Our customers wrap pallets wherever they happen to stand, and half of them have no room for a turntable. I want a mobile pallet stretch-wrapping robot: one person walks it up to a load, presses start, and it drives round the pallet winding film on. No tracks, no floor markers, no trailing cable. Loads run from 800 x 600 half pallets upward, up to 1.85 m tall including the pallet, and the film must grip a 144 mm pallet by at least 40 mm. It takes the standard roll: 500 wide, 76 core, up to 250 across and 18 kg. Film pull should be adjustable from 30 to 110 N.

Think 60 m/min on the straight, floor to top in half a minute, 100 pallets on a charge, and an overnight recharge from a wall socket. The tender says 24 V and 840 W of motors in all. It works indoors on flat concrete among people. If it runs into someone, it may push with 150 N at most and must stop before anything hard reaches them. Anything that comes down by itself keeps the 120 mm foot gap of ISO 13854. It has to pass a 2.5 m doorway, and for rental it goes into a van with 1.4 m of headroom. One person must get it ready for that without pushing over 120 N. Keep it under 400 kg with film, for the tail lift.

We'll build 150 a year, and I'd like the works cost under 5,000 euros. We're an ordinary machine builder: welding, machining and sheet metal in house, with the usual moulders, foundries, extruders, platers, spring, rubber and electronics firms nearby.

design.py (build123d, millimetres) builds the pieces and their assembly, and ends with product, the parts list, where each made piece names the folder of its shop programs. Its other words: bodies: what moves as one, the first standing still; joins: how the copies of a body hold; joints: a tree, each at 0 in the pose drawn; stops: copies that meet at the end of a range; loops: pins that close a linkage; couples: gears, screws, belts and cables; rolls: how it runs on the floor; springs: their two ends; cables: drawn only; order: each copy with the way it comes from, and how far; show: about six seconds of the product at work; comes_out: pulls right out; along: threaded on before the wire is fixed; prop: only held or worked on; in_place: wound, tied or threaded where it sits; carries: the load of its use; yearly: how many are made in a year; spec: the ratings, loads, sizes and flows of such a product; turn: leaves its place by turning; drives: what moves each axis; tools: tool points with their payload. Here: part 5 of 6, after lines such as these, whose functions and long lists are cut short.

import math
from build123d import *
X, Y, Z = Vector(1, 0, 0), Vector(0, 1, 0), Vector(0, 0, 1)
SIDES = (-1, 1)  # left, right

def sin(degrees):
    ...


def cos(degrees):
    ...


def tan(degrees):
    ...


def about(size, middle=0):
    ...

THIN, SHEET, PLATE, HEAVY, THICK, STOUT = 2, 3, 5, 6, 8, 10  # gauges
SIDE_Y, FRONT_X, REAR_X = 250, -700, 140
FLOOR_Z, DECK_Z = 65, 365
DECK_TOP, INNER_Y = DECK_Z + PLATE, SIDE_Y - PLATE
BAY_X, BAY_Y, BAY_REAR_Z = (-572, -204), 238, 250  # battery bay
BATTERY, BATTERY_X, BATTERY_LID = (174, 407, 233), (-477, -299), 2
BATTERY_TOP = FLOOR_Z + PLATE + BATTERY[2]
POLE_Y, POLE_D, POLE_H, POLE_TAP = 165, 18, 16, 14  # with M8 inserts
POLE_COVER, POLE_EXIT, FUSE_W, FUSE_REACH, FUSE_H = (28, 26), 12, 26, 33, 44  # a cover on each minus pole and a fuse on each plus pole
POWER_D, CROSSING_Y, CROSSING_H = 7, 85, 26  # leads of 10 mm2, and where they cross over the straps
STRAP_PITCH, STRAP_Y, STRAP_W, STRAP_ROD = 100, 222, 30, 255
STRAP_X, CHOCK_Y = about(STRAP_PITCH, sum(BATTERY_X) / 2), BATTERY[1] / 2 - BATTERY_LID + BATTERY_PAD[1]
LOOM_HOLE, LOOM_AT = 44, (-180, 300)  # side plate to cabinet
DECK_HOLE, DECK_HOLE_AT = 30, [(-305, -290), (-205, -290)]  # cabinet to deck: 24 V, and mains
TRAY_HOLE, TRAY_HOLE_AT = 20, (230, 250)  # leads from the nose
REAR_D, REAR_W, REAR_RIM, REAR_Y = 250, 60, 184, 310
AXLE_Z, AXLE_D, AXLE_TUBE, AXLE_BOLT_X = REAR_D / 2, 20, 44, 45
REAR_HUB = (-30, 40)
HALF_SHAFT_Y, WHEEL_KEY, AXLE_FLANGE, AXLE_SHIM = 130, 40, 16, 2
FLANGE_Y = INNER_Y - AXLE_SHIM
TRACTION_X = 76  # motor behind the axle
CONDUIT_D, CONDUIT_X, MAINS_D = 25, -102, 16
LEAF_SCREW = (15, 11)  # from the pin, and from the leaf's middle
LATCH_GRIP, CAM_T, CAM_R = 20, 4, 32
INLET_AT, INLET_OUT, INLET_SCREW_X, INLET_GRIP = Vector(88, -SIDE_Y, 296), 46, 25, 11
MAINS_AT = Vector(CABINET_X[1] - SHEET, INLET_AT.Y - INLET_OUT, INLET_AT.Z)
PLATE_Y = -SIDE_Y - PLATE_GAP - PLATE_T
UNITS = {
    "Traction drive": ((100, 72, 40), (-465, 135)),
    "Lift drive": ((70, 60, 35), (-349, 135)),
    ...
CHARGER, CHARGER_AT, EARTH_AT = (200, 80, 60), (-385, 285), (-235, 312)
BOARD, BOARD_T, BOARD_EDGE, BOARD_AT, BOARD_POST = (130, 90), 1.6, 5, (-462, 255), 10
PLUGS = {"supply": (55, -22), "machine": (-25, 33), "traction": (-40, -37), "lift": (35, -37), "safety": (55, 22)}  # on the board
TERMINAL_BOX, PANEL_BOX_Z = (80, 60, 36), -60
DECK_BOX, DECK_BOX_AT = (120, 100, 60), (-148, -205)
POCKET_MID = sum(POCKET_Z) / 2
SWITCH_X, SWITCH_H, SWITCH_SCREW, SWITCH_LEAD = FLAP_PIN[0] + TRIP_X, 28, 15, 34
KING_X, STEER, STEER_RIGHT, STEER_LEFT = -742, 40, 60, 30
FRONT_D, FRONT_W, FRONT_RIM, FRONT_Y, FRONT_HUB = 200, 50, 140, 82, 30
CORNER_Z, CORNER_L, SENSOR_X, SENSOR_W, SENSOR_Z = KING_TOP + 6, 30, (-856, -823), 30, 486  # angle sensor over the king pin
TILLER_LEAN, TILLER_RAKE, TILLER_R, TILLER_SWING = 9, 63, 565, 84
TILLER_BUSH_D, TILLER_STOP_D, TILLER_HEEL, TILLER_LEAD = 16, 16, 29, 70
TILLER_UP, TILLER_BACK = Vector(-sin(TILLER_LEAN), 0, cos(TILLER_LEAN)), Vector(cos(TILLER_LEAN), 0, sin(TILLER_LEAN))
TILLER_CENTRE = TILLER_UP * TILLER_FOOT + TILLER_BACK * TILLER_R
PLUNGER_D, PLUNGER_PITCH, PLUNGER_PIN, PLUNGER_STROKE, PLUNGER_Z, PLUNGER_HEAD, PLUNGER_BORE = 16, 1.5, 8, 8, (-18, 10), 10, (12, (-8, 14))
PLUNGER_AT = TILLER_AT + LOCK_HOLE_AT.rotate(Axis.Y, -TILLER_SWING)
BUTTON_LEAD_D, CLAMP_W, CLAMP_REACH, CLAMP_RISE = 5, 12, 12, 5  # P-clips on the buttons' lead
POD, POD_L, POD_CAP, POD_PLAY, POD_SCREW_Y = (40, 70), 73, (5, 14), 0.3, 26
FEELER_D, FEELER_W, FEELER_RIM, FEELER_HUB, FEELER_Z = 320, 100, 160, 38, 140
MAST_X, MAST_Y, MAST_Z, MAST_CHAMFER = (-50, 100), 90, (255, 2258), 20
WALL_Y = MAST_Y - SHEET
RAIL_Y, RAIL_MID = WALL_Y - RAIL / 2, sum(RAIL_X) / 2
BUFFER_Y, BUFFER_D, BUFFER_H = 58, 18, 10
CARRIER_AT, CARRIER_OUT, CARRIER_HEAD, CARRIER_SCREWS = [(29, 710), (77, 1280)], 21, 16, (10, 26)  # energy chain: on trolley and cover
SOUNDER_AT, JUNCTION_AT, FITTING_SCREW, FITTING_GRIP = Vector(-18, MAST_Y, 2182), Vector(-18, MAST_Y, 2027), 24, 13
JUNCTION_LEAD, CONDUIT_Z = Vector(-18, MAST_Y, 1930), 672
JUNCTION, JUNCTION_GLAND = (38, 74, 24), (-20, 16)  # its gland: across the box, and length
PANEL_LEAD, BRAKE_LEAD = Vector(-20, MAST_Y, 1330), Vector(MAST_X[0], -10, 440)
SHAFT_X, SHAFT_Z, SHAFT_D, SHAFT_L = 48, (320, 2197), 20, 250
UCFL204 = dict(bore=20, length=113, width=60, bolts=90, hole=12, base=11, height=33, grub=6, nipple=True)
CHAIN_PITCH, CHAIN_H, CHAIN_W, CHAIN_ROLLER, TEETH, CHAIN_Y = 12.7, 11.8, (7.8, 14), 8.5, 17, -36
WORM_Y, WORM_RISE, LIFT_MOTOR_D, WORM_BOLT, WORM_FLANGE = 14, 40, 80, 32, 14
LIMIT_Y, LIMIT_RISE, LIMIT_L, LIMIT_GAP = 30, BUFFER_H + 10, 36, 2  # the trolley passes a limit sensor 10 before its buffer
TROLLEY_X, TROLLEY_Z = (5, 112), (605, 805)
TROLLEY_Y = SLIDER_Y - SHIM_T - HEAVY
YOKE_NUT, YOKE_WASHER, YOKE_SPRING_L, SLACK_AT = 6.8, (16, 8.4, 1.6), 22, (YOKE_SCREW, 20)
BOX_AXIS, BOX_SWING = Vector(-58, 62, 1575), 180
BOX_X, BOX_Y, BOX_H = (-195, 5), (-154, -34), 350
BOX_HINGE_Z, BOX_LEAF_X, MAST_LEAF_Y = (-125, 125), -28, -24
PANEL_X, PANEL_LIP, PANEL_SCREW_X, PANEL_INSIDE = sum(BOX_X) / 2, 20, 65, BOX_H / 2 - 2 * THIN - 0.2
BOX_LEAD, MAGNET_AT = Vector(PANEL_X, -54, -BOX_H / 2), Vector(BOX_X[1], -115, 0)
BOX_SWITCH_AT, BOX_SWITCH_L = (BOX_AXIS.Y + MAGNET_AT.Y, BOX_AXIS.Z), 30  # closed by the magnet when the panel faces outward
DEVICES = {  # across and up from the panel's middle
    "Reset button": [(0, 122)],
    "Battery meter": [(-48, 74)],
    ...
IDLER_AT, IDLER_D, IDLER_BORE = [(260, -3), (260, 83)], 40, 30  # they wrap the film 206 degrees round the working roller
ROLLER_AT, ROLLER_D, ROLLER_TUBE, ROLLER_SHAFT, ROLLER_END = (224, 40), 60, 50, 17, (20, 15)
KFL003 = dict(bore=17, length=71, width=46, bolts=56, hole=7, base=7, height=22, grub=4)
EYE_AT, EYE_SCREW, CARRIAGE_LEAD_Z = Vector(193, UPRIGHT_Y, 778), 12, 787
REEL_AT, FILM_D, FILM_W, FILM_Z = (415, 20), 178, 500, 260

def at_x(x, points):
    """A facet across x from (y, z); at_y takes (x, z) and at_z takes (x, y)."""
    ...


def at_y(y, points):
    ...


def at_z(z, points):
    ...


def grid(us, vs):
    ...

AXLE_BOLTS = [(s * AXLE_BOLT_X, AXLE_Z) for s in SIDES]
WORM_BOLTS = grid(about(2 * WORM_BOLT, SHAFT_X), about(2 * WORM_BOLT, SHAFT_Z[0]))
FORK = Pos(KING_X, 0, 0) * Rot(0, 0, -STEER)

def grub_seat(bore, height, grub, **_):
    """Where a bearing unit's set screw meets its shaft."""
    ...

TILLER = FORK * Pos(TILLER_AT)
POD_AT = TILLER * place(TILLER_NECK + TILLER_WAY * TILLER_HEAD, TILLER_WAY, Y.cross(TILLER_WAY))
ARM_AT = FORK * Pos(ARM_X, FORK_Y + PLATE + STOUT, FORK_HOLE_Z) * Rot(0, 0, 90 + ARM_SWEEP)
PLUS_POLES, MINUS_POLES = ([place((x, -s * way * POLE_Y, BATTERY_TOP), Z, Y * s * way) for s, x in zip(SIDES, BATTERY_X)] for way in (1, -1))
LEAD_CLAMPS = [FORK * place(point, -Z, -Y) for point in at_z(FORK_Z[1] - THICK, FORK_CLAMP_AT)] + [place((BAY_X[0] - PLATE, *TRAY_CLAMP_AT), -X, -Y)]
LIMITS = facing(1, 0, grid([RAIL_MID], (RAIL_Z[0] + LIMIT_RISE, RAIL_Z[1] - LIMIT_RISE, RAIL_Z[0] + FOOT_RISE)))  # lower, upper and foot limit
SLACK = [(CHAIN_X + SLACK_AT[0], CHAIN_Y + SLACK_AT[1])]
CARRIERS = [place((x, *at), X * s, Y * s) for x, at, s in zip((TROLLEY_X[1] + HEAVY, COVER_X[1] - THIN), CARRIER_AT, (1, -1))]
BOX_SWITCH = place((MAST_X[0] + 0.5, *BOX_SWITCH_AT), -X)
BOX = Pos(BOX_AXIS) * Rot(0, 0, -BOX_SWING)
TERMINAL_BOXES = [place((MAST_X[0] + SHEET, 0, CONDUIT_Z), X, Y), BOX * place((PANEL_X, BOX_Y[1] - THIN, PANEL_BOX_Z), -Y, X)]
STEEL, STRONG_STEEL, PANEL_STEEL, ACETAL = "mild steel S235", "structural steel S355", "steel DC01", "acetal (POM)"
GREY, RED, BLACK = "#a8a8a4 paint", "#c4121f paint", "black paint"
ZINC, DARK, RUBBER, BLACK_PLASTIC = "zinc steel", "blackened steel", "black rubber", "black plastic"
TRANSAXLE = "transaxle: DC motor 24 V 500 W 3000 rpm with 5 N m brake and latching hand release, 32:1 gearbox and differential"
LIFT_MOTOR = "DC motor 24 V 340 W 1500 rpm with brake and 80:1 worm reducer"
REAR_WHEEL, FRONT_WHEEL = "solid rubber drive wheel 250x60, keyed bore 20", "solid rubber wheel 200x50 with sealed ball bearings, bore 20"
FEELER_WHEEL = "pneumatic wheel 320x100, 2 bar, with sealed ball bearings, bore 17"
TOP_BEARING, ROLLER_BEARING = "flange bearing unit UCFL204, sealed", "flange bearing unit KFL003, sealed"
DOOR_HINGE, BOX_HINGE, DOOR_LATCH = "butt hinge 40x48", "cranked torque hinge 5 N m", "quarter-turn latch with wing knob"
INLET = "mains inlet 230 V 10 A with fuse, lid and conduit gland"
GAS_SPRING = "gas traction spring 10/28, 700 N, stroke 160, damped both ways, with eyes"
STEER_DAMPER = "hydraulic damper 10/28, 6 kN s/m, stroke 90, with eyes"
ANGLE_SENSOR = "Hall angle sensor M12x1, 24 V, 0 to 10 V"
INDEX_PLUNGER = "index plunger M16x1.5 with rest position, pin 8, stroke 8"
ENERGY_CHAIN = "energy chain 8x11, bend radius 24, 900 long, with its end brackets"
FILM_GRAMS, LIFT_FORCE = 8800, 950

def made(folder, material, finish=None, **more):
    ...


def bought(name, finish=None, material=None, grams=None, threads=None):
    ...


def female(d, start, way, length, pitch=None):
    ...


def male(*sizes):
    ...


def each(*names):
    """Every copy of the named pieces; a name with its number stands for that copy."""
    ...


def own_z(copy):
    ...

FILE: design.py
def paired(how, first, second):
    return [[a, b, how] for a, b in zip(each(first), each(second))]


def hinge(name, on, at, axis, **more):
    return {"name": name, "type": "hinge", "on": on, "moves": name, "at": list(at), "axis": list(axis), **more}


def telescopic(name, ends, pin):
    """A gas spring or damper: its tube swings on the frame, and its rod slides in the tube."""
    return [hinge(name, "frame", ends[0], pin), {**hinge(f"{name} rod", name, ends[1], (ends[1] - ends[0]).normalized()), "type": "slide"}]


def put(way, *names, travel=300):
    """One step for each copy, which comes from way; without one, along its own z."""
    return [{"put": [copy], "from": list(way or own_z(copy)), "travel": travel} for copy in each(*names)]


def put_back(*names, travel=300):
    """Against the copy's own z."""
    return [step for copy in each(*names) for step in put(-own_z(copy), copy, travel=travel)]


def fasten(*names, travel=40):
    """Screws, nuts and washers along their own z, those of a kind and direction in one step."""
    steps = {}
    for copy in each(*names):
        steps.setdefault((copy.rpartition("-")[0], *(round(v, 4) for v in own_z(copy))), []).append(copy)
    return [{"put": copies, "from": list(key[1:]), "travel": travel} for key, copies in steps.items()]


def end_screws(*numbers):
    return fasten(*[f"End {name}-{k}" for name in ("washer", "lock washer", "screw") for k in numbers])


def together(way, *names, travel=300):
    return [{"put": each(*names), "from": list(way), "travel": travel}]


def along(name, *moves):
    return [{"put": [name], "path": [list(move) for move in moves]}]


def group(name, first, steps):
    return [{"group": name, "steps": [{"put": each(*first)}, *steps]}]


def both_parts(*names, travel=300):
    """Each copy of a bought unit, its parts in one step along their own z."""
    return [step for copies in zip(*map(each, names)) for step in together(own_z(copies[0]), *copies, travel=travel)]


def travelled(length):
    """The wheels and rollers that turn as the robot runs so far along the load and pays out film."""
    diameters = {"left front wheel": FRONT_D, "right front wheel": FRONT_D, "feeler": -FEELER_D, "reel": FILM_D, "upper ring": FILM_D,
                 "working roller": ROLLER_D, "left idler": IDLER_D, "right idler": IDLER_D}
    return {"roll": length, **{joint: round(math.degrees(2 * length / d)) for joint, d in diameters.items()}}


DEVICE_THREAD = [male(22, (0, 0, 0), -Z, 29)]
FORK_RIGHT, FORK_BACK, ARM_WAY = FORK.y_axis.direction, FORK.x_axis.direction, ARM_AT.x_axis.direction
SIDE_NAMES, SIDE_PLATES = {"left": 1, "right": 2}, each("Side plate", "Feeler side plate")
LIFT_RATIO = 360 / (TEETH * CHAIN_PITCH)  # degrees of the sprocket for each mm of lift

# ---------------------------------------------------------------- wiring
#
# Rails
#   230 V, 2 A   inlet with fuse -> three cores in their own conduit -> charger -> 2.5 mm2 -> minus pole, and the pole fuse's 20 A tap
#   earth        inlet -> charger's earth terminal -> 1.5 mm2 to a stud of its own on the bare deck
#   24 V, 63 A   two 12 V 130 Ah batteries in series, each fused with 100 A on its plus pole, 10 mm2 -> main breaker -> contactor -> traction drive
#   24 V, 25 A   contactor, 4 mm2 -> lift breaker -> lift drive
#   24 V, 3 A    main breaker, 2.5 mm2 -> control fuse -> key switch -> the battery meter's cut-out, open under 22 V -> 2 A fuse on the
#                control board -> sensors, panel, sounder and safety relay; minus from the lift drive. With the key off nothing draws current.
#   5 V, 0.1 A   regulator on the control board -> its controller and the speed knobs
# Loads and inputs
#   traction motor, 26 A, 50 A peak      traction drive                  two 10 mm2 leads through the loom grommet
#   traction brake and release switch    brake output of that drive      through the safety relay, then four cores beside the motor's
#   lift motor, 18 A, limited to 11 A    lift drive                      4 mm2 cores: deck box, mast conduit, mast box
#   lift brake                           brake output of that drive      two cores on the same way
#   corner sensor, 0 to 10 V             board: CORNER                   own lead to the deck box, then the signal cable
#   tiller buttons                       board: AHEAD, BACK              the tiller's lead of six cores, then the signal cable
#   lower limit and foot limit, NC       board: LOW, FOOT                own leads to the mast box, then the conduit
#   upper limit, NC; slack sensor, NO    board: HIGH, SLACK              own leads to the junction box, then down the mast
#   box switch, shut by its magnet       board: BOX                      own lead to the mast box
#   counter                              board: COUNT, LAPS              24 V, 0 V, count and preset reached, to the panel's box
#   start and stop, up, down             board: START, STOP, UP, DOWN    own leads to the panel's box, then the panel cable of 20 cores
#   speed knobs, the reset button's lamp board: both KNOBs, LAMP         on the same way
# Safety relay
#   stop button                          two channels with test pulses   four cores of the panel cable
#   both bumper switches, in series      two channels with test pulses   leads of four cores, joined in the deck box
#   back button's changeover contact     two inputs that must differ     three cores of the tiller's lead
#   reset button                         reset input, acts on release    two cores of the panel cable, then the deck box
#   contactor's mirror contact           must be shut before a reset     four cores, with the coil's
#   charger's inhibit contact            input, open on mains            own lead to the deck box
#   first output, three contacts         contactor's coil; traction brake's coil, on its DC side; enable inputs of both drives
#   second output                        the board's FORWARD line to the traction drive
# The stop button, the bumper or the charger opens both outputs: the drives lose power and both spring brakes close, until reset is pressed.
# Nothing bridges the bumper's contacts. After a bumper stop, a fresh press of the back button closes the first output alone, for 3 s at most,
# so the robot can only reverse, at its drive's own limit of 10 m/min. A stuck contact or a short in the tiller's lead locks the relay out.
# The limits open on seeing the trolley, and the slack sensor on losing its yoke, so a broken lead stops the lift too. Each gates the board's
# outputs by a transistor, apart from the controller. The slack sensor cuts travel and descent, and the controller then raises the carriage 100.
# A cycle's descent ends at the foot limit. The carriage goes lower only while the down button is held, with the robot standing: so it is set
# down for the wraps round the pallet, with which a cycle begins. The stop key ends a cycle at any time.
# With the control box swung aside, the lift and the cycle are off, and the tiller's buttons still drive, at 30 m/min.
# The controller limits the speed by the steering angle, so that the robot stops within the bumper's stroke; without that signal it creeps.
# The brake bites after 0.05 s, and its 5 N m slow the robot with a full roll as hard as the tyres grip. In mm of the rear axle's travel:
#   steering, degrees          0    10    20    30    40    50    60
#   limit, m/min              67    64    55    46    36    24    15
#   slowing, m/s2            3.1   3.1   3.1   3.0   2.8   2.4   1.9
#   travel to trip the flap   25    30    45    42    37    31    24
#   whole stop               282   267   226   178   131    84    53
#   stroke to fork or tiller 300   284   248   196   142    92    60

PLUS, MINUS, SIGNAL = "red plastic", "black plastic", "#8a8c90 plastic"
MAST_BOX, PANEL_BOX = TERMINAL_BOXES


def cable(d, finish, **runs):
    """For each body the corners of its run. The bends have a radius of 3.2 diameters, and the cable hangs free from one run to the next."""
    through = []
    for body, corners in runs.items():
        points = [Vector(p) for p in corners]
        ways = [(b - a).normalized() for a, b in zip(points, points[1:])]
        marks = [(points[0], ways[0])]
        for corner, before, after in zip(points[1:], ways, ways[1:]):
            leg = 3.2 * d * tan(before.get_angle(after) / 2)
            marks += [(corner - before * leg, before), (corner + after * leg, after)]
        through += [[body.replace("_", " "), list(point), list(way)] for point, way in marks + [(points[-1], ways[-1])]]
    return {"d": d, "finish": finish, "through": through}


def terminal(unit, u, out):
    """Into a unit's terminal block, u from its middle: from out above it, or from below if out is negative."""
    (_, width, height), (x, z) = UNITS[unit]
    end = Vector(x + u, PLATE_Y - height + 5, z + width / 2 - (2 if out > 0 else 16))
    return [end + Z * out, end]


def plug(name, out):
    end = Vector(BOARD_AT[0] + PLUGS[name][0], PLATE_Y - BOARD_POST - BOARD_T, BOARD_AT[1] + PLUGS[name][1])
    return [end - Y * out, end]


def gland(box, way, offset, out):
    """Into a terminal box's face that looks along way, offset from that face's middle; both in the box's own axes."""
    end = Z * TERMINAL_BOX[2] / 2 + Vector(*(w * size / 2 for w, size in zip(way, TERMINAL_BOX))) + Vector(offset)
    return seen(box, end + way * out, end)


def deck_gland(y, row, x):
    """From x into the deck box's front face, which has a lower and an upper row of glands."""
    return [Vector(at, y, DECK_TOP + 16 + 28 * row) for at in (x, DECK_BOX_AT[0] - DECK_BOX[1] / 2)]


def seen(at, *points):
    return [(at * Pos(point)).position for point in points]


def back(points):
    return points[::-1]


def loom(u, v, inner_y):
    """From the cabinet through the loom grommet, u and v from its middle."""
    return [(LOOM_AT[0] + u, y, LOOM_AT[1] + v) for y in (-SIDE_Y - 28, inner_y)]


def duct(u, v, gland_y, z):
    """From the deck box over the deck, and down through the first deck grommet to z."""
    x, y = DECK_HOLE_AT[0][0] + u, DECK_HOLE_AT[0][1] + v
    start = back(deck_gland(gland_y, 1, -230))
    return [*start, (x, y, start[0].Z), (x, y, z)]


def from_nose(side, dz, gland_y):
    """From a tray grommet along the batteries, and up to the deck box."""
    y, z = side * TRAY_HOLE_AT[0] + side * 2, TRAY_HOLE_AT[1] + dz
    end = deck_gland(gland_y, 0, -222 - 2 * dz)
    across = at_x(end[0].X, grid([y, gland_y], [DECK_Z - 25])) if side > 0 else [(end[0].X, y, DECK_Z - 25)]
    return [(SWITCH_X, y, z), (end[0].X, y, z), *across, *end]


def pole(battery):
    """From a minus pole out of its cover."""
    return seen(MINUS_POLES[battery], *[(x, 0, POLE_EXIT) for x in (POLE_D / 2, 35)])


def fuse_stud(battery, way, out):
    """From a pole fuse's face that looks along way, in its own axes."""
    start = Vector(FUSE_REACH, 0, THICK + CROSSING_H) + way * (FUSE_H - THICK - CROSSING_H if way.Z else FUSE_W / 2)
    return seen(PLUS_POLES[battery], start, start + way * out)


def over_straps(side, end_x):
    return at_z(BATTERY_TOP + THICK + CROSSING_H, grid((BATTERY_X[0], end_x), [side * CROSSING_Y]))


def clamped(k, *ys):
    """In line with a P-clip's eye."""
    return seen(LEAD_CLAMPS[k], *[(CLAMP_REACH, y, CLAMP_RISE) for y in ys])

def device_leads(k, u, v):
    """From the panel's terminal box to the back of a device: two wires, or as many as its further contacts, wipers and lamp need."""
    counts = {"Battery meter": 3, "Start stop button": 3, "Speed knob": 4, "Reset button": 4, "Counter": 4, "Stop button": 4}
    count = next((n for name, n in counts.items() if (u, v) in DEVICES[name]), 2)
    return [cable(2, finish, control_box=back(gland(PANEL_BOX, Z, (8 * k - 32 + 2 * s, rise, 0), 26))
                  + seen(BOX, *[(PANEL_X + u + 4 * s, BOX_Y[0] + y, v + rise) for y in (56, 30)]))
            for s, rise, finish in [(-1, 0, MINUS), (1, 0, PLUS), (0, 5, SIGNAL), (0, -5, SIGNAL)][:count]]


def in_carrier(dy, lead, to_box):
    """A carriage lead through the energy chain, dy off its middle, and on up the mast to the junction box."""
    moving, fixed = (seen(at, (0, 40, CARRIER_OUT), (0, -CARRIER_HEAD, CARRIER_OUT)) for at in CARRIERS)
    moving, fixed = [p + Y * dy for p in moving], fixed[1] + Y * dy
    z = 2160 + dy
    return cable(3, SIGNAL, carriage=[*lead, *moving], mast=[fixed, (fixed.X, fixed.Y, z), (100, 30, z), (JUNCTION_AT.X + to_box[0], 30, z), *into_junction(30, *to_box)])


def limit_lead(at, x):
    """From a limit sensor's back to the mast's middle, and forward to x through the trolley's open side."""
    return [*seen(at, Z * (TROLLEY_Y - LIMIT_GAP - LIMIT_L), Vector()), (x, 0, at.position.Z)]


def into_junction(y, u, v):
    return [(JUNCTION_AT.X + u, y, JUNCTION_AT.Z + v), JUNCTION_AT + Vector(u, 0, v)]


LANE_Y, LANE_Z = PLATE_Y - 14, 196  # between the two rows of units
CLIP_X, MOTOR_TOP = MAST_X[0] + SHEET + 7, SHAFT_Z[0] + WORM_RISE + LIFT_MOTOR_D / 2 - 2
MAINS, CHARGER_Y, CHARGER_END = Vector(DECK_HOLE_AT[1]), CHARGER_AT[1] - CHARGER[1] / 2, CHARGER_AT[0] + CHARGER[0] / 2
TILLER_BEND = [TILLER_CENTRE + Vector(-cos(a), 0, sin(a)) * TILLER_R for a in range(TILLER_RAKE, -TILLER_LEAN, -10)]

CABLES = [
    # Charging
    cable(MAINS_D, RUBBER, frame=[INLET_AT + Vector(-92, -INLET_OUT, 0), (MAINS.X, MAINS_AT.Y, MAINS_AT.Z), MAINS + Z * 450, (MAINS.X, -180, 490),
                                  (MAINS.X, 100, 490), (MAINS.X, CHARGER_AT[1], 400), (CHARGER_END, CHARGER_AT[1], 400)]),
    *[cable(4, finish, frame=[(end.X, CHARGER_Y, 385), (end.X, end.Y, 385), end])
      for finish, end in ((MINUS, MINUS_POLES[0].position + Z * (POLE_H + 5)), (PLUS, fuse_stud(1, Z, 0)[0]))],
    cable(3, "#8cb428 plastic", frame=[(x, EARTH_AT[1], DECK_TOP + z) for x, z in ((EARTH_AT[0] - 15, 2.6), (-262, 2.6), (-272, 10), (CHARGER_END, 10))]),
    cable(4, "yellow plastic", frame=[(CHARGER_END, 255, 380), (-225, 255, 380), (-225, 190, 414), *deck_gland(-165, 1, -225)]),
    # Power
    cable(POWER_D, MINUS, frame=[fuse_stud(0, X, 0)[0], *over_straps(1, BATTERY_X[1]), *back(pole(1))]),
    cable(POWER_D, PLUS, frame=[*fuse_stud(1, -Y, 24), *back(loom(-8, 9, -175)), *terminal("Main breaker", 12, 42)]),
    cable(POWER_D, MINUS, frame=[*pole(0), *over_straps(-1, -275), *back(loom(10, 8, -150)), (LOOM_AT[0] + 10, LANE_Y, LANE_Z),
                                 (-390, LANE_Y, LANE_Z), *terminal("Traction drive", 28, 27)]),
    cable(POWER_D, PLUS, frame=[*back(terminal("Main breaker", 12, -12)), (-248, -311, 252), (-242, -311, 205), *terminal("Contactor", 11, 15)]),
    cable(POWER_D, PLUS, frame=[*back(terminal("Contactor", -11, 27)), (-390, -303, 192), *terminal("Traction drive", 14, 25)]),
    cable(4, PLUS, frame=[*back(terminal("Contactor", 0, 15)), *terminal("Lift breaker", 0, -20)]),
    cable(4, PLUS, frame=[*back(terminal("Lift breaker", -14, 15)), (-298, -297, 262), *terminal("Lift drive", 14, 20)]),
    cable(4, MINUS, frame=[*back(terminal("Traction drive", 42, 15)), *terminal("Lift drive", -26, 21)]),
    *[cable(POWER_D, finish, frame=[*back(terminal("Traction drive", u, 36)), (-420, LANE_Y + 4, LANE_Z + dz), (LOOM_AT[0] + du, LANE_Y + 4, LANE_Z + dz), *loom(du, -10, y),
                                    (-90, y, 205), (-20, y + 25, AXLE_Z + 52), (TRACTION_X - 20, y + 25, AXLE_Z + 52)])
      for finish, u, dz, du, y in ((PLUS, 0, -9, 0, -128), (MINUS, -14, 9, -10, -142))],
    cable(5, SIGNAL, frame=[*back(terminal("Traction drive", -26, 18)), (-400, LANE_Y, LANE_Z - 17), (LOOM_AT[0] + 12, LANE_Y - 10, LANE_Z - 17), *loom(12, -4, -168),
                            (TRACTION_X - 75, -168, AXLE_Z + 75), (TRACTION_X - 30, -168, AXLE_Z + 30)]),
    cable(9, RUBBER, frame=[*duct(0, 6, -201, 250), *terminal("Lift drive", 25, 30)]),
    # Control, in the cabinet
    cable(3, PLUS, frame=[*back(terminal("Main breaker", -12, -27)), (-295, -274, 260), (-320, -274, 260), (-320, -274, 335), *terminal("Control fuse", 5, 17)]),
    cable(2, PLUS, frame=[*duct(-7, 6, -189, 345), *terminal("Control fuse", -5, 27)]),
    cable(2, PLUS, frame=[*duct(0, -10.5, -261, 352), (-392, -298, 345), (-392, -312, 318), (-392, -312, 236), *[p + Z * 2 for p in plug("supply", 25)]]),
    cable(2, MINUS, frame=[*back(terminal("Lift drive", -20, 14)), (-385, -312, 178), (-400, -318, 222), *[p - Z * 2 for p in plug("supply", 28)]]),
    cable(4, SIGNAL, frame=[*back(plug("traction", 23)), *terminal("Traction drive", -38, 20)]),
    cable(4, SIGNAL, frame=[*back(plug("lift", 18)), *terminal("Lift drive", -13, 42)]),
    cable(4, SIGNAL, frame=[*back(plug("safety", 33)), (BOARD_AT[0] + PLUGS["safety"][0], -303, 312), *terminal("Safety relay", -10, 17)]),
    cable(4, SIGNAL, frame=[*back(terminal("Safety relay", 10, -65)), (-290, -314, 204), (-290, -292, 135), (-270, -292, 135)]),
    cable(4, SIGNAL, frame=[*back(terminal("Safety relay", -10, -58)), (-385, -312, 208), (-509, -312, 208), *terminal("Traction drive", -44, 20)]),
    cable(3, SIGNAL, frame=[*back(terminal("Safety relay", 0, -58)), *terminal("Lift drive", 0, 45)]),
    cable(9, SIGNAL, frame=[*duct(-5, -4, -225, 335), *plug("machine", 40)]),
    cable(6, "yellow plastic", frame=[*duct(6, -4, -249, 316), *terminal("Safety relay", 8, 21)]),
    # The nose
    *[cable(4, "yellow plastic", frame=[*at_x(SWITCH_X, [(s * across, POCKET_MID + SWITCH_LEAD) for across in (SIDE_Y, TRAY_HOLE_AT[0] + 2)]), *from_nose(s, -2.5, y)])
      for s, y in zip(SIDES, (-228, -180))],
    cable(4, SIGNAL, frame=[(KING_X, 0, CORNER_Z + CORNER_L), (KING_X, 0, 522), (KING_X, -75, 522), (KING_X, -100, DECK_TOP + 5), (BAY_X[0] - 20, -252, DECK_TOP + 5),
                            (-400, -252, DECK_TOP + 5), *deck_gland(-252, 0, -240)]),
    # The tiller's lead is of the high-flex kind, and clamped on both sides of each hinge. A loop in the fork gives it 150 for the tiller's
    # swing, which takes 115; one that hangs behind the fork gives it 110 for the steering, which takes 25.
    cable(BUTTON_LEAD_D, SIGNAL,
          tiller=seen(POD_AT, Z * (SHEET + POD_L + POD_CAP[0] - 30)) + seen(TILLER, *TILLER_BEND, *[TILLER_UP * TILLER_LEAD + TILLER_BACK * out for out in (-8, 25)]),
          steering=seen(FORK, (-180, 0, 282), (-150, 0, 282), *at_y(-22, [(-132, 282), (-132, 200), (-92, 200)])) + clamped(0, 30, -70) + clamped(1, 22, -38)
          + seen(FORK, (100, 0, 240)),
          frame=[*clamped(2, -40, 30), (-590, -150, 310), (-630, -190, TRAY_HOLE_AT[1] + 2.5), (-630, -TRAY_HOLE_AT[0] - 2, TRAY_HOLE_AT[1] + 2.5), *from_nose(-1, 2.5, -204)[1:]]),
    # The mast
    cable(CONDUIT_D, RUBBER, frame=[(DECK_BOX_AT[0] - 30, DECK_BOX_AT[1] + DECK_BOX[0] / 2, 400), (DECK_BOX_AT[0] - 30, 0, 400), (-140, 0, 478)],
          mast=[(MAST_X[0] - 2, 0, CONDUIT_Z), MAST_BOX.position]),
    cable(8, RUBBER, mast=[*back(gland(MAST_BOX, -Y, (WORM_Y, 0, 0), 60)), (CLIP_X + 1, WORM_Y, 480), (CLIP_X + 1, WORM_Y, MOTOR_TOP)]),
    cable(4, SIGNAL, mast=[*back(gland(MAST_BOX, -Y, (BRAKE_LEAD.Y, 0, 0), CONDUIT_Z - TERMINAL_BOX[1] / 2 - BRAKE_LEAD.Z)), BRAKE_LEAD - X * 25,
                           (SHAFT_X - 234, WORM_Y, MOTOR_TOP + 25), (SHAFT_X - 234, WORM_Y, MOTOR_TOP - 1)]),
    cable(3, SIGNAL, mast=[*limit_lead(LIMITS[0], -12), *gland(MAST_BOX, -Y, (30, 0, 0), 120)]),
    cable(3, SIGNAL, mast=[*limit_lead(LIMITS[2], -12), *gland(MAST_BOX, -Y, (2, 0, 0), 60)]),
    cable(9, SIGNAL, mast=[*back(gland(MAST_BOX, Y, (-10, 0, 0), 60)), (CLIP_X, -10, 900), (CLIP_X, -10, 1200), (PANEL_LEAD.X, 0, 1260), PANEL_LEAD - Y * 90,
                           PANEL_LEAD + Y * 36, PANEL_LEAD + Vector(0, 36, -110), PANEL_LEAD + Vector(32, 36, -110)],
          control_box=[*seen(BOX, BOX_LEAD - Z * 30), gland(PANEL_BOX, -Y, (0, 0, 0), 0)[1]]),
    cable(3, SIGNAL, mast=[*back(gland(MAST_BOX, Y, (2, 0, 0), 60)), (CLIP_X, -2, 1000), (CLIP_X, -2, 1200), (CLIP_X, -2, 1370), (-8, BOX_SWITCH_AT[0], 1450),
                           *seen(BOX_SWITCH, Z * -(BOX_SWITCH_L + 11.5), Z * -BOX_SWITCH_L)]),
    *[wire for k, at in enumerate(sorted(point for points in DEVICES.values() for point in points)) for wire in device_leads(k, *at)],
    cable(5, SIGNAL, mast=[*back(gland(MAST_BOX, Y, (22, 0, 0), 60)), (CLIP_X, 4, 900), (CLIP_X, 4, 1400), (JUNCTION_LEAD.X, 50, 1600), JUNCTION_LEAD - Y * 40, JUNCTION_LEAD + Y * 40,
                           JUNCTION_LEAD + Vector(0, 40, -45), JUNCTION_LEAD + Vector(JUNCTION_GLAND[0], JUNCTION[2] / 2, -45),
                           JUNCTION_AT + Vector(JUNCTION_GLAND[0], JUNCTION[2] / 2, -JUNCTION[1] / 2 - JUNCTION_GLAND[1])]),
    *[cable(1.5, finish, mast=[SOUNDER_AT + X * u, SOUNDER_AT + Vector(u, -40, 0), *into_junction(50, u, -2)]) for u, finish in ((0.4, MINUS), (2, PLUS))],
    cable(3, SIGNAL, mast=[*limit_lead(LIMITS[1], JUNCTION_AT.X + 1), *into_junction(0, 1, 1.6)]),
    cable(8, BLACK_PLASTIC, **{body: seen(at, *[(0, y, CARRIER_OUT) for y in (-4, -CARRIER_HEAD)][::way]) for body, at, way in zip(("carriage", "mast"), CARRIERS, (1, -1))}),
    in_carrier(-1.6, [EYE_AT, *at_z(CARRIAGE_LEAD_Z, [(185, 0), (124, 0), (124, 27)])], (-2.2, 0.9)),
    in_carrier(1.6, [*[(*SLACK[0], TROLLEY_Z[0] - YOKE_NUT + LIMIT_GAP + LIMIT_L + z) for z in (0, 25)], (SLACK[0][0], 8, 760),
                     *at_z(TROLLEY_Z[1] + 12, [(SLACK[0][0], 8), (124, 31)])], (-2, -2.2)),
]

product = {
    "name": "HSR 200 mobile pallet stretch-wrapping robot",
    "yearly": 150,
    "pieces": {
        # Chassis
        "Side plate": made("side_plate", STEEL, GREY),
        "Feeler side plate": made("feeler_side_plate", STEEL, GREY),
        "Battery tray": made("battery_tray", STEEL, GREY),
        "Rear plate": made("rear_plate", STEEL, GREY),
        "Deck": made("deck", STEEL, GREY),
        "Nose rib": made("nose_rib", STEEL, GREY),
        "Cheek": made("cheek", STEEL, GREY),
        "Fold stop pin": made("fold_stop_pin", STRONG_STEEL, GREY),
        "Strut boss": made("strut_boss", STEEL, GREY),
        "Cabinet": made("cabinet", STEEL, GREY),
        "Door jamb": made("door_jamb", STEEL, GREY),
        "Battery chock": made("battery_chock", STEEL, GREY, threads=[female(8, (x, STRAP_Y - CHOCK_Y, 0), Z, THICK) for x in about(STRAP_PITCH)]),
        "Bumper pocket": made("bumper_pocket", STEEL, GREY),
        # Traction
        "Transaxle": bought(TRANSAXLE, "cast aluminium", "aluminium", 6500, [female(10, (x, s * FLANGE_Y, 0), Y * -s, AXLE_FLANGE) for s in SIDES for x, _ in AXLE_BOLTS]),
        "Traction motor": bought(TRANSAXLE, BLACK, "steel", 7000),
        "Traction brake": bought(TRANSAXLE, ZINC, "steel", 1200),
        "Half shaft": bought(TRANSAXLE, "steel", "steel", 730, [female(8, (0, 0, REAR_Y + REAR_HUB[1] - 0.5), -Z, 18)]),
        "Axle shim": made("axle_shim", STEEL, ZINC),
        "Axle bolt": bought("ISO4017 M10x25"),
        "Wheel key": bought("parallel key DIN 6885 A 6x6x40", "steel", "steel"),
        "Rear tyre": bought(REAR_WHEEL, RUBBER, "rubber", 1700),
        "Rear disc": bought(REAR_WHEEL, ZINC, "steel", 2800),
        "End washer": made("end_washer", STEEL, ZINC),
        "End lock washer": bought("spring lock washer DIN 127 8", DARK, "spring steel"),
        "End screw": bought("ISO4017 M8x16", DARK),
        # Steering
        "Bearing housing": made("bearing_housing", STEEL, ZINC),
        "Housing lock washer": bought("spring lock washer DIN 127 8", DARK, "spring steel"),
        "Housing screw": bought("ISO4762 M8x16"),
        "King bearing outer": bought("BEARING 6205"),
        "King bearing inner": bought("BEARING 6205"),
        "Bearing spacer": made("bearing_spacer", STEEL),
        "Support washer": bought("support washer DIN 988 25x32x2", "steel", "steel"),
        "Fork side": made("fork_side", STRONG_STEEL, ZINC),
        "Fork lock side": made("fork_lock_side", STRONG_STEEL, ZINC, threads=[female(PLUNGER_D, (PLUNGER_AT.X, PLUNGER_AT.Z, 0), Z, PLATE, PLUNGER_PITCH)]),
        "Fork top": made("fork_top", STEEL, ZINC),
        "Fork web": made("fork_web", STEEL, ZINC),
        "Fork spacer": made("fork_spacer", STEEL, ZINC),
        "Fork bolt": bought("ISO4017 M8x90", ZINC),
        "Fork nut": bought("ISO10511 M8"),
        "King pin": made("king_pin", STRONG_STEEL, ZINC),
        "Front axle": made("front_axle", STRONG_STEEL, ZINC),
        "Tiller stop": made("tiller_stop", STRONG_STEEL, ZINC),
        "Spring lever": made("spring_lever", STEEL, ZINC),
        "King nut": bought("ISO10511 M16"),
        "Post": made("post", STEEL, GREY),
        "Post gusset": made("post_gusset", STEEL, GREY),
        "Stop sleeve": made("stop_sleeve", "rubber NR", RUBBER),
        "Hook sleeve": made("hook_sleeve", STRONG_STEEL, ZINC),
        "Hook screw": bought("ISO4762 M10x60"),
        "Hook nut": bought("ISO10511 M10"),
        "Steering spring": made("steering_spring", "spring steel", DARK),
        "Damper tube": bought(STEER_DAMPER, BLACK, "steel", 380),
        "Damper rod": bought(STEER_DAMPER, "chrome", "steel", 140),
        "Eye bush": made("eye_bush", STRONG_STEEL, ZINC),
        "Eye screw": bought("ISO4017 M10x25"),
        "Sensor bracket": made("sensor_bracket", STEEL, ZINC),
        "Bracket screw": bought("ISO4762 M5x8"),
        "Sensor magnet": bought("magnet screw M6x8 for a Hall angle sensor", "stainless steel", "steel", threads=[male(6, (0, 0, 0), -Z, 8)]),
        "Corner sensor": bought(ANGLE_SENSOR, "nickel", "brass", 25, [male(12, (0, 0, 0), -Z, CORNER_L, 1)]),
        "Sensor nut": bought("sensor nut M12x1", "nickel", "brass", threads=[female(12, (0, 0, 0), Z, 4, 1)]),
        "Front tyre": bought(FRONT_WHEEL, RUBBER, "rubber", 1000),
        "Front disc": bought(FRONT_WHEEL, ZINC, "steel", 1400),
        # Tiller and feeler
        "Tiller": made("tiller", STRONG_STEEL, ZINC),
        "Tiller bush": made("tiller_bush", STEEL, ZINC),
        "Grip": made("grip", STEEL, ZINC),
        "Pod floor": made("pod_floor", STEEL, ZINC),
        "Pod": made("pod", STEEL, ZINC),
        "Pod cap": made("pod_cap", ACETAL, BLACK_PLASTIC),
        "Pod screw": bought("ISO7380 M4x12"),
        "Tiller button": bought("twin push button 22 mm, 24 V, forward, and back with a second changeover contact", "#3cc8b4 plastic", "plastic", threads=DEVICE_THREAD),
        "Button nut": bought("ring nut M22x1.5", BLACK_PLASTIC, "plastic", threads=[female(22, (0, 0, 0), Z, 5)]),
        "Tiller bolt": bought("ISO4762 M10x100", DARK),
        "Tiller nut": bought("ISO10511 M10"),
        "Tiller eye": made("tiller_eye", STEEL, ZINC),
        "Tiller spring": made("tiller_spring", "spring steel", ZINC),
        "Plunger body": bought(INDEX_PLUNGER, DARK, "steel", threads=[male(PLUNGER_D, (0, 0, PLUNGER_Z[0]), Z, PLUNGER_Z[1] - PLUNGER_Z[0], PLUNGER_PITCH)]),
        "Plunger pin": bought(INDEX_PLUNGER, BLACK_PLASTIC, "steel", 35),
        "Plunger nut": bought("ISO4035 M16x1.5"),
        "Cord grip": bought("snap-in cord grip 5 for a hole of 10 in sheet of 2", BLACK_PLASTIC, "nylon"),
        "Lead clamp": bought("rubber-lined P-clip 5 for M5", ZINC, "steel"),
        "Lead clamp screw": bought("ISO7380 M5x8"),
        "Arm foot": made("arm_foot", STRONG_STEEL, ZINC),
        "Feeler arm": made("feeler_arm", STRONG_STEEL, ZINC),
        "Feeler boss": made("feeler_boss", STEEL, ZINC),
        "Arm screw": bought("ISO4017 M8x25"),
        "Arm nut": bought("ISO10511 M8"),
        "Feeler axle": made("feeler_axle", STRONG_STEEL, ZINC),
        "Feeler clamp screw": bought("ISO4017 M8x16"),
        "Feeler tyre": bought(FEELER_WHEEL, RUBBER, "rubber", 1400),
        "Feeler rim": bought(FEELER_WHEEL, "#1c64c8 plastic", "plastic", 700),
        # Bumper
        "Bumper flap": made("bumper_flap", STEEL, RED),
        "Bumper band": made("bumper_band", "spring steel", RED),
        "Bumper strip": made("bumper_strip", "rubber EPDM", "#3a3a3c rubber"),
        "Band screw": bought("ISO7380 M5x8"),
        "Trip screw": bought("ISO4017 M5x25"),
        "Trip nut": bought("ISO4035 M5"),
        "Flap spring": made("flap_spring", "spring steel", ZINC),
        "Flap spring screw": bought("ISO7380 M5x30"),
        "Flap washer": bought("support washer DIN 988 12x18x1.2", "steel", "steel"),
        "Flap tube": made("flap_tube", STEEL, ZINC),
        "Flap bolt": bought("ISO4017 M8x140"),
        "Flap nut": bought("ISO10511 M8"),
        "Bumper switch": bought("plunger limit switch, 24 V 3 A, two closed contacts, positive opening", BLACK_PLASTIC, "plastic", 90, [female(5, (0, s * SWITCH_SCREW, 0), Z, 14) for s in SIDES]),
        "Switch screw": bought("ISO4762 M5x16"),
        "Saddle screw": bought("ISO7380 M5x12", ZINC),
        # Hood and door
        "Hood shell": made("hood_shell", PANEL_STEEL, RED),
        "Hood corner left": made("hood_corner_left", PANEL_STEEL, RED),
        "Hood corner right": made("hood_corner_right", PANEL_STEEL, RED),
        "Hood tail left": made("hood_tail_left", PANEL_STEEL, RED),
        "Hood tail right": made("hood_tail_right", PANEL_STEEL, RED),
        "Hood washer": bought("self-adhesive EPDM washer 16x6x2", RUBBER, "rubber"),
        "Hood screw": bought("ISO7380 M5x10", ZINC),
        "Door": made("door", PANEL_STEEL, RED),
        "Hinge fixed leaf": bought(DOOR_HINGE, "#d2d2ce paint", "zinc"),
        "Hinge door leaf": bought(DOOR_HINGE, "#d2d2ce paint", "zinc"),
        "Tab nut": bought("CLINCH M5"),
        "Tab screw": bought("ISO10642 M5x12"),
        "Door screw": bought("ISO10642 M5x16"),
        "Door nut": bought("ISO10511 M5"),
        "Latch body": bought(DOOR_LATCH, BLACK_PLASTIC, "plastic", threads=[male(22, (0, 0, 0), -Z, LATCH_GRIP - 1)]),
        "Latch knob": bought(DOOR_LATCH, BLACK_PLASTIC, "plastic", threads=[female(5, (0, 0, -LATCH_GRIP - CAM_T), Z, 12)]),
        "Latch nut": bought("ring nut M22x1.5", ZINC, "steel", threads=[female(22, (0, 0, 0), Z, 5)]),
        "Latch cam": bought("cam 32 with lead-in, for a quarter-turn latch", ZINC, "steel"),
        "Cam screw": bought("ISO7380 M5x10"),
        # Supply and controls
        "Battery": bought("lead-acid AGM battery 12 V 130 Ah", "#55585c plastic", "lead and plastic", 35000,
                          [female(8, (0, s * POLE_Y, BATTERY[2] + POLE_H), -Z, POLE_TAP) for s in SIDES]),
        "Battery pad": bought("self-adhesive EPDM sponge strip 10x8, 160 long", RUBBER, "rubber foam"),
        "Battery strap": made("battery_strap", STEEL, GREY),
        "Strap rod": bought("ROD M8x255"),
        "Strap nut": bought("ISO10511 M8"),
        "Pole fuse": bought("battery terminal fuse 58 V 100 A with a 20 A tap, in an insulated holder", "red plastic", "copper and plastic", 110,
                            [male(8, (0, 0, POLE_H), -Z, POLE_TAP - 2)]),
        "Pole screw": bought("ISO4017 M8x12", "stainless steel"),
        "Pole cover": bought("rubber terminal cover for a pole of 18", RUBBER, "rubber"),
        "Lead support": bought("nylon stand-off clip 7 with M5 stud", "white plastic", "nylon", threads=[male(5, (0, 0, 0), -Z, 6)]),
        "Charger": bought("battery charger 100-240 V to 24 V 15 A, fused, with drive inhibit contact", "aluminium", "aluminium", 1600),
        "Charger screw": bought("ISO4762 M4x8"),
        "Earth washer": bought("serrated washer DIN 6798 A 5", ZINC, "spring steel"),
        "Earth lug": bought("ring terminal M5 for 1.5 mm2", "nickel", "copper"),
        "Earth screw": bought("ISO4762 M5x8"),
        "Inlet": bought(INLET, "#b4b4b0 plastic", "plastic", 180),
        "Inlet lid": bought(INLET, BLACK_PLASTIC, "plastic", 15),
        "Inlet screw": bought("ISO4762 M5x16"),
        "Electrics plate": made("electrics_plate", STEEL, ZINC),
        "Plate spacer": bought("spacer 10x5.3x3", ZINC, "steel"),
        "Plate screw": bought("ISO7380 M5x12"),
        "Traction drive": bought("reversing DC drive 24 V 50 A with enable input, reverse speed limit and brake output", "black anodised", "aluminium", 450),
        "Lift drive": bought("reversing DC drive 24 V 25 A with enable input, current limit and brake output", "black anodised", "aluminium", 240),
        "Contactor": bought("contactor 24 V 80 A with mirror contact", BLACK_PLASTIC, "plastic", 250),
        "Safety relay": bought("configurable safety relay 24 V, 10 inputs with cross-fault test, two outputs of 3 contacts", "yellow plastic", "plastic", 170),
        "Main breaker": bought("circuit breaker 48 V DC 63 A", "white plastic", "plastic", 110),
        "Lift breaker": bought("circuit breaker 48 V DC 25 A", "white plastic", "plastic", 110),
        "Control fuse": bought("blade fuse 32 V 3 A in a panel holder", BLACK_PLASTIC, "plastic", 15),
        "Unit screw": bought("ISO4762 M4x8"),
        "Board post": bought("hexagon spacer M3x10, male and female", "nickel", "brass", threads=[male(3, (0, 0, 0), -Z, 6), female(3, (0, 0, BOARD_POST), -Z, 7)]),
        "Control board": made("control_board", "FR4", "green"),
        "Board screw": bought("ISO7380 M3x6"),
        "Deck box": bought("terminal block, 48 pluggable ways, in an IP54 box", "#c8c8c4 plastic", "plastic", 380),
        "Terminal box": bought("terminal block, 32 ways, in an IP54 box", "#c8c8c4 plastic", "plastic", 130),
        "Terminal box screw": bought("ISO4762 M3x6"),
        "Loom grommet": bought("grommet for a hole of 44", RUBBER, "rubber"),
        "Deck grommet": bought("grommet for a hole of 30", RUBBER, "rubber"),
        "Tray grommet": bought("grommet for a hole of 20", RUBBER, "rubber"),
        "Conduit grommet": bought("grommet 16 for a hole of 20", RUBBER, "rubber"),
        "Lead grommet": bought("grommet 6 for a hole of 10 in sheet of 3", RUBBER, "rubber"),
        "Panel grommet": bought("grommet 9 for a hole of 13 in sheet of 3", RUBBER, "rubber"),
        "Sheet grommet": bought("grommet 9 for a hole of 13 in sheet of 2", RUBBER, "rubber"),
        "Carriage grommet": bought("grommet 6 for a hole of 10 in plate of 4", RUBBER, "rubber"),
        # Mast
        "Mast": made("mast", STEEL, GREY, threads=[female(12, (MAST_X[0], *BOX_SWITCH_AT), X, SHEET, 1)]),
        "Hinge plate left": made("hinge_plate_left", STEEL, GREY),
        "Hinge plate right": made("hinge_plate_right", STEEL, GREY),
        "Mast cap": made("mast_cap", STEEL, GREY),
        "Mast cover left": made("mast_cover_left", PANEL_STEEL, RED),
        "Mast cover right": made("mast_cover_right", PANEL_STEEL, RED),
        "Foot guard": made("foot_guard", STEEL, GREY),
        "Handle pad": made("handle_pad", STEEL, GREY),
        "Mast nut": bought("CLINCH M5"),
        "Cap nut": bought("CLINCH M5"),
        "Cover screw": bought("ISO7380 M5x8", ZINC),
        "Guard screw": bought("ISO7380 M5x10"),
        "Cap screw": bought("ISO7380 M5x10"),
        "Pivot bush": made("pivot_bush", STRONG_STEEL, ZINC),
        "Pivot bolt": bought("ISO4017 M8x40", ZINC),
        "Lock screw": bought("ISO4762 M10x20"),
        "Gas spring tube": bought(GAS_SPRING, BLACK, "steel", 560),
        "Gas spring rod": bought(GAS_SPRING, "chrome", "steel", 180),
        "Rail": made("rail", STEEL, "steel"),
        "Rail screw": bought("ISO7380 M8x20", DARK),
        "Rail foot screw": bought("ISO10642 M8x25"),
        "End bar": made("end_bar", STEEL, ZINC, threads=[female(8, (0, BUFFER_Y - RAIL_Y, 0), Z, THICK)]),
        "Limit bracket": made("limit_bracket", STEEL, ZINC),
        "End bar screw": bought("ISO7380 M6x16"),
        "Buffer": bought("rubber buffer 18x10 with M8 stud", RUBBER, "rubber", threads=[male(8, (0, 0, 0), -Z, 8)]),
        "Lift limit": bought("inductive limit sensor M8x1, 24 V PNP, normally closed (NC), 4 mm", "nickel", "brass", 12, [male(8, (0, 0, 0), -Z, LIMIT_L, 1)]),
        "Limit nut": bought("ISO4035 M8x1"),
        "Mast handle": made("mast_handle", "aluminium 6061-T4", BLACK),
        "Handle grip": bought("rubber handle grip for a bar of 22, 90 long", RUBBER, "rubber"),
        "Handle screw": bought("ISO4762 M10x25"),
        "Sounder": bought("sounder 24 V 30 mA", "#1c64b4 plastic", "plastic", 120),
        "Junction box": bought("terminal block, 8 ways, in an IP65 junction box with gland", "#c8c8c4 plastic", "plastic", 50),
        "Fitting screw": bought("ISO4762 M3x16"),
        "Cable clip": bought("cable saddle with M5 brass insert", BLACK_PLASTIC, "plastic", threads=[female(5, (0, 0, 0), Z, 12)]),
        "Clip screw": bought("ISO7380 M5x10", DARK),
        # Lift
        "Worm case": bought(LIFT_MOTOR, "cast aluminium", "aluminium", 2300, [female(8, (x - SHAFT_X, WALL_Y, z - SHAFT_Z[0]), -Y, WORM_FLANGE) for x, z in WORM_BOLTS]),
        "Worm shaft": bought(LIFT_MOTOR, "steel", "steel", 390),
        "Lift motor": bought(LIFT_MOTOR, BLACK, "steel", 3400),
        "Lift brake": bought(LIFT_MOTOR, ZINC, "steel", 750),
        "Worm screw": bought("ISO10642 M8x25"),
        "Top shaft": made("top_shaft", "steel C45", "steel"),
        "Top bearing housing": bought(TOP_BEARING, "#2c2e32 paint", "cast iron"),
        "Top bearing insert": bought(TOP_BEARING, "steel", "steel", threads=[female(6, grub_seat(**UCFL204), X, 4.9)]),
        "Top bearing set screw": bought("ISO4026 M6x6"),
        "Bearing bolt": bought("ISO4017 M10x30"),
        "Bearing nut": bought("ISO10511 M10"),
        "Sprocket": bought("chain sprocket 08B, 17 teeth, bore 20", DARK, "steel", threads=[female(6, (SHAFT_D / 2, 0, 16), X, 15)]),
        "Sprocket key": bought("parallel key DIN 6885 A 6x6x25", "steel", "steel"),
        "Sprocket set screw": bought("ISO4026 M6x12"),
        "Chain": bought("roller chain ISO 606 08B-1, 18 kN", DARK, "steel", 2800),
        "Trolley": made("trolley", STEEL, ZINC),
        "Chain lug": made("chain_lug", STEEL, ZINC),
        "Neck": made("neck", STEEL, ZINC),
        "Chain yoke": made("chain_yoke", STEEL, ZINC),
        "Yoke screw": bought("ISO4017 M8x60"),
        "Yoke nut": bought("ISO4035 M8"),
        "Yoke stud": bought("ISO4017 M8x50"),
        "Stud washer": bought("ISO7089 M8"),
        "Yoke spring": made("yoke_spring", "spring steel", ZINC),
        "Stud nut": bought("ISO4032 M8"),
        "Chain pin": bought("ISO4762 M4x40", DARK),
        "Chain pin nut": bought("ISO10511 M4"),
        "Slack sensor": bought("inductive sensor M8x1, 24 V PNP, normally open (NO), 4 mm", "nickel", "brass", 12, [male(8, (0, 0, 0), -Z, LIMIT_L, 1)]),
        "Slack nut": bought("ISO4035 M8x1"),
        "Carrier end": bought(ENERGY_CHAIN, BLACK_PLASTIC, "plastic", 40),
        "Carrier screw": bought("ISO7380 M4x20"),
        "Carrier stud": bought("STUD M4x20"),
        "Carrier nut": bought("ISO10511 M4"),
        "Slider": made("slider", ACETAL, "white plastic"),
        "Slider shim": made("slider_shim", "stainless steel 304"),
        "Slider washer": bought("large washer ISO 7093 6", ZINC, "steel"),
        "Slider screw": bought("ISO4762 M6x20"),
        # Control box
        "Control box": made("control_box", PANEL_STEEL, GREY),
        "Control panel": made("control_panel", "stainless steel 304", "brushed stainless steel"),
        "Panel screw": bought("ISO7380 M4x8"),
        "Panel nut": bought("CLINCH M4", "stainless steel", "hardened stainless steel"),  # the grade for sheet of 304
        "Box screw": bought("ISO7380 M3x10"),
        "Box nut": bought("ISO10511 M3"),
        "Box magnet": bought("countersunk ring magnet NdFeB 25x3 for M4, 90 N", "nickel", "NdFeB", 10),
        "Magnet screw": bought("ISO10642 M4x12"),
        "Magnet nut": bought("ISO10511 M4"),
        "Mast leaf": bought(BOX_HINGE, GREY, "steel", threads=[female(5, (MAST_X[0] - BOX_AXIS.X, MAST_LEAF_Y, s * LEAF_SCREW[1]), -X, 5) for s in SIDES]),
        "Box leaf": bought(BOX_HINGE, GREY, "steel", threads=[female(5, (BOX_LEAF_X, BOX_Y[1], s * LEAF_SCREW[1]), Y, 6) for s in SIDES]),
        "Mast leaf screw": bought("ISO7380 M5x8"),
        "Box leaf screw": bought("ISO7380 M5x8"),
        "Box switch": bought("reed switch M12x1, 24 V 0.5 A", "stainless steel", "steel", 15, [male(12, (0, 0, 0), -Z, BOX_SWITCH_L, 1)]),
        "Reset button": bought("illuminated push button 22 mm, 24 V, reset", "#9fe6c8 plastic", "plastic", threads=DEVICE_THREAD),
        "Battery meter": bought("battery meter 24 V with low-charge cut-out contact 3 A, 22 mm mount", "#5a1414 plastic", "plastic", threads=DEVICE_THREAD),
        "Counter": bought("preset lap counter 24 V, 22 mm mount", BLACK_PLASTIC, "plastic", threads=DEVICE_THREAD),
        "Push button": bought("push button 22 mm, 24 V, carriage up or down", "#6e7276 plastic", "plastic", threads=DEVICE_THREAD),
        "Start stop button": bought("twin push button 22 mm, 24 V, start (NO) and stop (NC)", "#28503c plastic", "plastic", threads=DEVICE_THREAD),
        "Speed knob": bought("concentric twin potentiometer 10k with knobs, travel and lift, 22 mm mount", BLACK_PLASTIC, "plastic", threads=DEVICE_THREAD),
        "Key switch": bought("key switch 22 mm, 24 V 6 A, off and on, with key", BLACK_PLASTIC, "plastic", threads=DEVICE_THREAD),
        "Stop button": bought("emergency stop button 22 mm, 24 V, two closed contacts", "#e01414 plastic", "plastic", threads=DEVICE_THREAD),
        "Device nut": bought("ring nut M22x1.5", BLACK_PLASTIC, "plastic", threads=[female(22, (0, 0, 0), Z, 5)]),
        # Film carriage
        "Upright": made("upright", STEEL, ZINC),
        "Base plate": made("base_plate", STRONG_STEEL, ZINC),
        "Head plate": made("head_plate", STEEL, ZINC),
        "Neck screw": bought("ISO4762 M10x20"),
        "Tie rod": made("tie_rod", "steel C45", "steel"),
        "Tie screw": bought("ISO4762 M6x16"),
        "Idler tube": made("idler_tube", "aluminium 6063-T6", "aluminium"),
        "Idler bearing outer": bought("BEARING 6201"),
        "Idler bearing inner": bought("BEARING 6201"),
        "Idler spacer": made("idler_spacer", "aluminium 6063-T6", "aluminium"),
        "Idler washer": bought("support washer DIN 988 12x18x1.2", "steel", "steel"),
        "Roller tube": made("roller_tube", STEEL, ZINC),
        "Roller end": made("roller_end", STEEL, ZINC),
        "Roller sleeve": made("roller_sleeve", "rubber NBR", "#8c8c88 rubber"),
        "Roller set screw": bought("ISO4026 M6x16"),
        "Roller shaft": made("roller_shaft", "steel C45", "steel"),
        "Roller bearing housing": bought(ROLLER_BEARING, "zinc", "zinc"),
        "Roller bearing insert": bought(ROLLER_BEARING, "steel", "steel", threads=[female(4, grub_seat(**KFL003), X, 4.9)]),
        "Roller bearing set screw": bought("ISO4026 M4x5"),
        "Roller bearing screw": bought("ISO4762 M6x14"),
        "Brake drum": made("brake_drum", "steel C45", "steel"),
        "Drum set screw": bought("ISO4026 M6x8"),
        "Brake lever": made("brake_lever", STEEL, RED),
        "Brake post": made("brake_post", "brass C360"),
        "Brake washer": bought("large washer ISO 7093 6", ZINC, "steel"),
        "Brake post screw": bought("ISO4762 M6x35"),
        "Brake stop screw": bought("ISO4762 M8x30"),
        "Brake stop nut": bought("ISO10511 M8"),
        "Brake shoe": made("brake_shoe", "phenolic laminate", "#5a3a22 plastic"),
        "Shoe screw": bought("ISO7380 M5x20"),
        "Brake spring screw": bought("ISO4762 M5x20"),
        "Brake spring nut": bought("ISO4035 M5"),

        "Brake spring": made("brake_spring", "spring steel", ZINC),
        "Tension screw": bought("eye bolt DIN 444 M6x65", ZINC, "steel", threads=[male(6, (0, 0, 15), Z, 50)]),
        "Tension nut": bought("DIN466 M6"),
        "Tension lock nut": bought("ISO4035 M6"),
        "Photocell": bought("diffuse photocell 24 V PNP, 2 m", BLACK_PLASTIC, "plastic", 25),
        "Photocell screw": bought("ISO4762 M4x20"),
        "Spindle": made("spindle", STRONG_STEEL, ZINC),
        "Spindle boss": made("spindle_boss", STEEL, ZINC),
        "Spindle washer": bought("ISO7089 M20"),
        "Spindle set screw": bought("ISO4026 M8x20"),
        "Lower ring": made("lower_ring", ACETAL, BLACK_PLASTIC),
        "Reel disc": made("reel_disc", STEEL, ZINC),
        "Film roll": {**bought("stretch film roll, 500 wide, on a 76 core", "#f0e6dc plastic", "LDPE", FILM_GRAMS), "prop": True},
        "Upper ring": made("upper_ring", ACETAL, "#c8b496 plastic"),
        "Friction washer": made("friction_washer", "phenolic laminate", "#5a3a22 plastic"),
        "Pressure disc": made("pressure_disc", STEEL, ZINC),
        "Reel spring": made("reel_spring", "spring steel", ZINC),
        "Reel knob": bought("star knob DIN 6336 63 x M12", BLACK_PLASTIC, "plastic", threads=[female(12, (0, 0, 0), Z, 24)]),
    },
    "bodies": {
        "frame": ["Side plate-1"],
        **{f"{side} wheel": [f"{name}-{k}" for name in ("Half shaft", "Wheel key", "Rear tyre", "Rear disc", "End washer", "End lock washer", "End screw")] for side, k in SIDE_NAMES.items()},
        "steering": each("Fork web", "Fork spacer", "Fork bolt", "Fork nut", "Tiller eye-2", "Tiller spring", "Sensor magnet", "Eye bush-2", "Eye screw-2",
                         "Fork lock side", "Plunger body", "Plunger nut", *each("Lead clamp")[:2], *each("Lead clamp screw")[:2],
                         "Fork side", "Fork top", "King pin", "Front axle", "Tiller stop", "King bearing inner", "Bearing spacer", "Support washer", "Spring lever",
                         "King nut", "Hook sleeve-1", "Hook screw-1", "Hook nut", "Tiller bolt", "Tiller nut", "Arm foot", "Feeler arm", "Feeler boss", "Arm screw", "Arm nut", "Feeler axle",
                         "Feeler clamp screw", *[f"End {name}-{k}" for name in ("washer", "lock washer", "screw") for k in (3, 4, 5)]),
        **{f"{side} front wheel": [f"Front tyre-{k}", f"Front disc-{k}"] for side, k in SIDE_NAMES.items()},
        "tiller": each("Tiller", "Tiller bush", "Grip", "Pod floor", "Pod", "Pod cap", "Pod screw", "Tiller button", "Button nut", "Tiller eye-1",
                       "Lead grommet-1", "Cord grip"),
        "tiller lock": each("Plunger pin"),
        "damper": ["Damper tube-1"],
        "damper rod": ["Damper rod-1"],
        "feeler": each("Feeler tyre", "Feeler rim"),
        "door": each("Door", "Hinge door leaf", "Door screw", "Door nut", "Latch body", "Latch nut"),
        "latch": each("Latch knob", "Latch cam", "Cam screw"),
        **{f"{side} lock": [f"Lock screw-{k}"] for side, k in SIDE_NAMES.items()},
        "mast": each("Mast", "Hinge plate left", "Hinge plate right", "Mast cap", "Mast cover left", "Mast cover right", "Cover screw", "Cap screw", "Pivot bush",
                     "Mast nut", "Cap nut", "Foot guard", "Guard screw", "Handle pad", "Handle grip", "Limit bracket", "Panel grommet",
                     "Pivot bolt", "Rail", "Rail screw", "Rail foot screw", "End bar", "End bar screw", "Buffer", "Lift limit", "Limit nut", "Mast handle",
                     "Handle screw", "Sounder", "Junction box", "Fitting screw", "Cable clip-1", "Clip screw", "Worm case", "Lift motor", "Lift brake", "Worm screw",
                     "Top bearing housing", "Bearing bolt", "Bearing nut", "Chain", "Mast leaf", "Mast leaf screw", "Terminal box-1", *each("Terminal box screw")[2:],
                     *each("Lead grommet")[1:], "Box switch", "Sensor nut-3", "Carrier end-2", "Carrier stud", "Carrier nut",
                     *[f"Eye {name}-{k}" for name in ("bush", "screw") for k in (4, 6)]),
        **{f"{side} gas spring{end}": [f"Gas spring {name}-{k}"] for side, k in SIDE_NAMES.items() for end, name in (("", "tube"), (" rod", "rod"))},
        "control box": each("Control box", "Control panel", "Panel screw", "Box leaf", "Box leaf screw", "Device nut", *DEVICES, "Terminal box-2",
                            "Panel nut", "Box screw", "Box nut", "Box magnet", "Magnet screw", "Magnet nut", "Sheet grommet"),
        "drive sprocket": each("Worm shaft", "Sprocket-1", "Sprocket key-1", "Sprocket set screw-1"),
        "top sprocket": each("Top shaft", "Top bearing insert", "Top bearing set screw", "Sprocket-2", "Sprocket key-2", "Sprocket set screw-2"),
        "carriage": each("Trolley", "Chain lug", "Neck", "Chain yoke", "Yoke screw", "Yoke nut", "Slider", "Slider shim", "Slider screw", "Upright",
                         "Yoke stud", "Stud washer", "Yoke spring", "Stud nut", "Chain pin", "Chain pin nut", "Slack sensor", "Slack nut", "Carrier end-1", "Carrier screw",
                         "Slider washer", "Carriage grommet", "Idler bearing inner", "Idler spacer", "Idler washer",
                         "Base plate", "Head plate", "Neck screw", "Tie rod", "Tie screw", "Roller bearing housing", "Roller bearing screw", "Brake post",
                         "Brake washer", "Brake post screw", "Brake stop screw", "Brake stop nut", "Brake spring", "Tension screw", "Tension nut", "Tension lock nut", "Photocell", "Photocell screw",
                         "Spindle", "Spindle boss", "Spindle washer", "Spindle set screw", "Friction washer", "Pressure disc", "Reel spring", "Reel knob"),
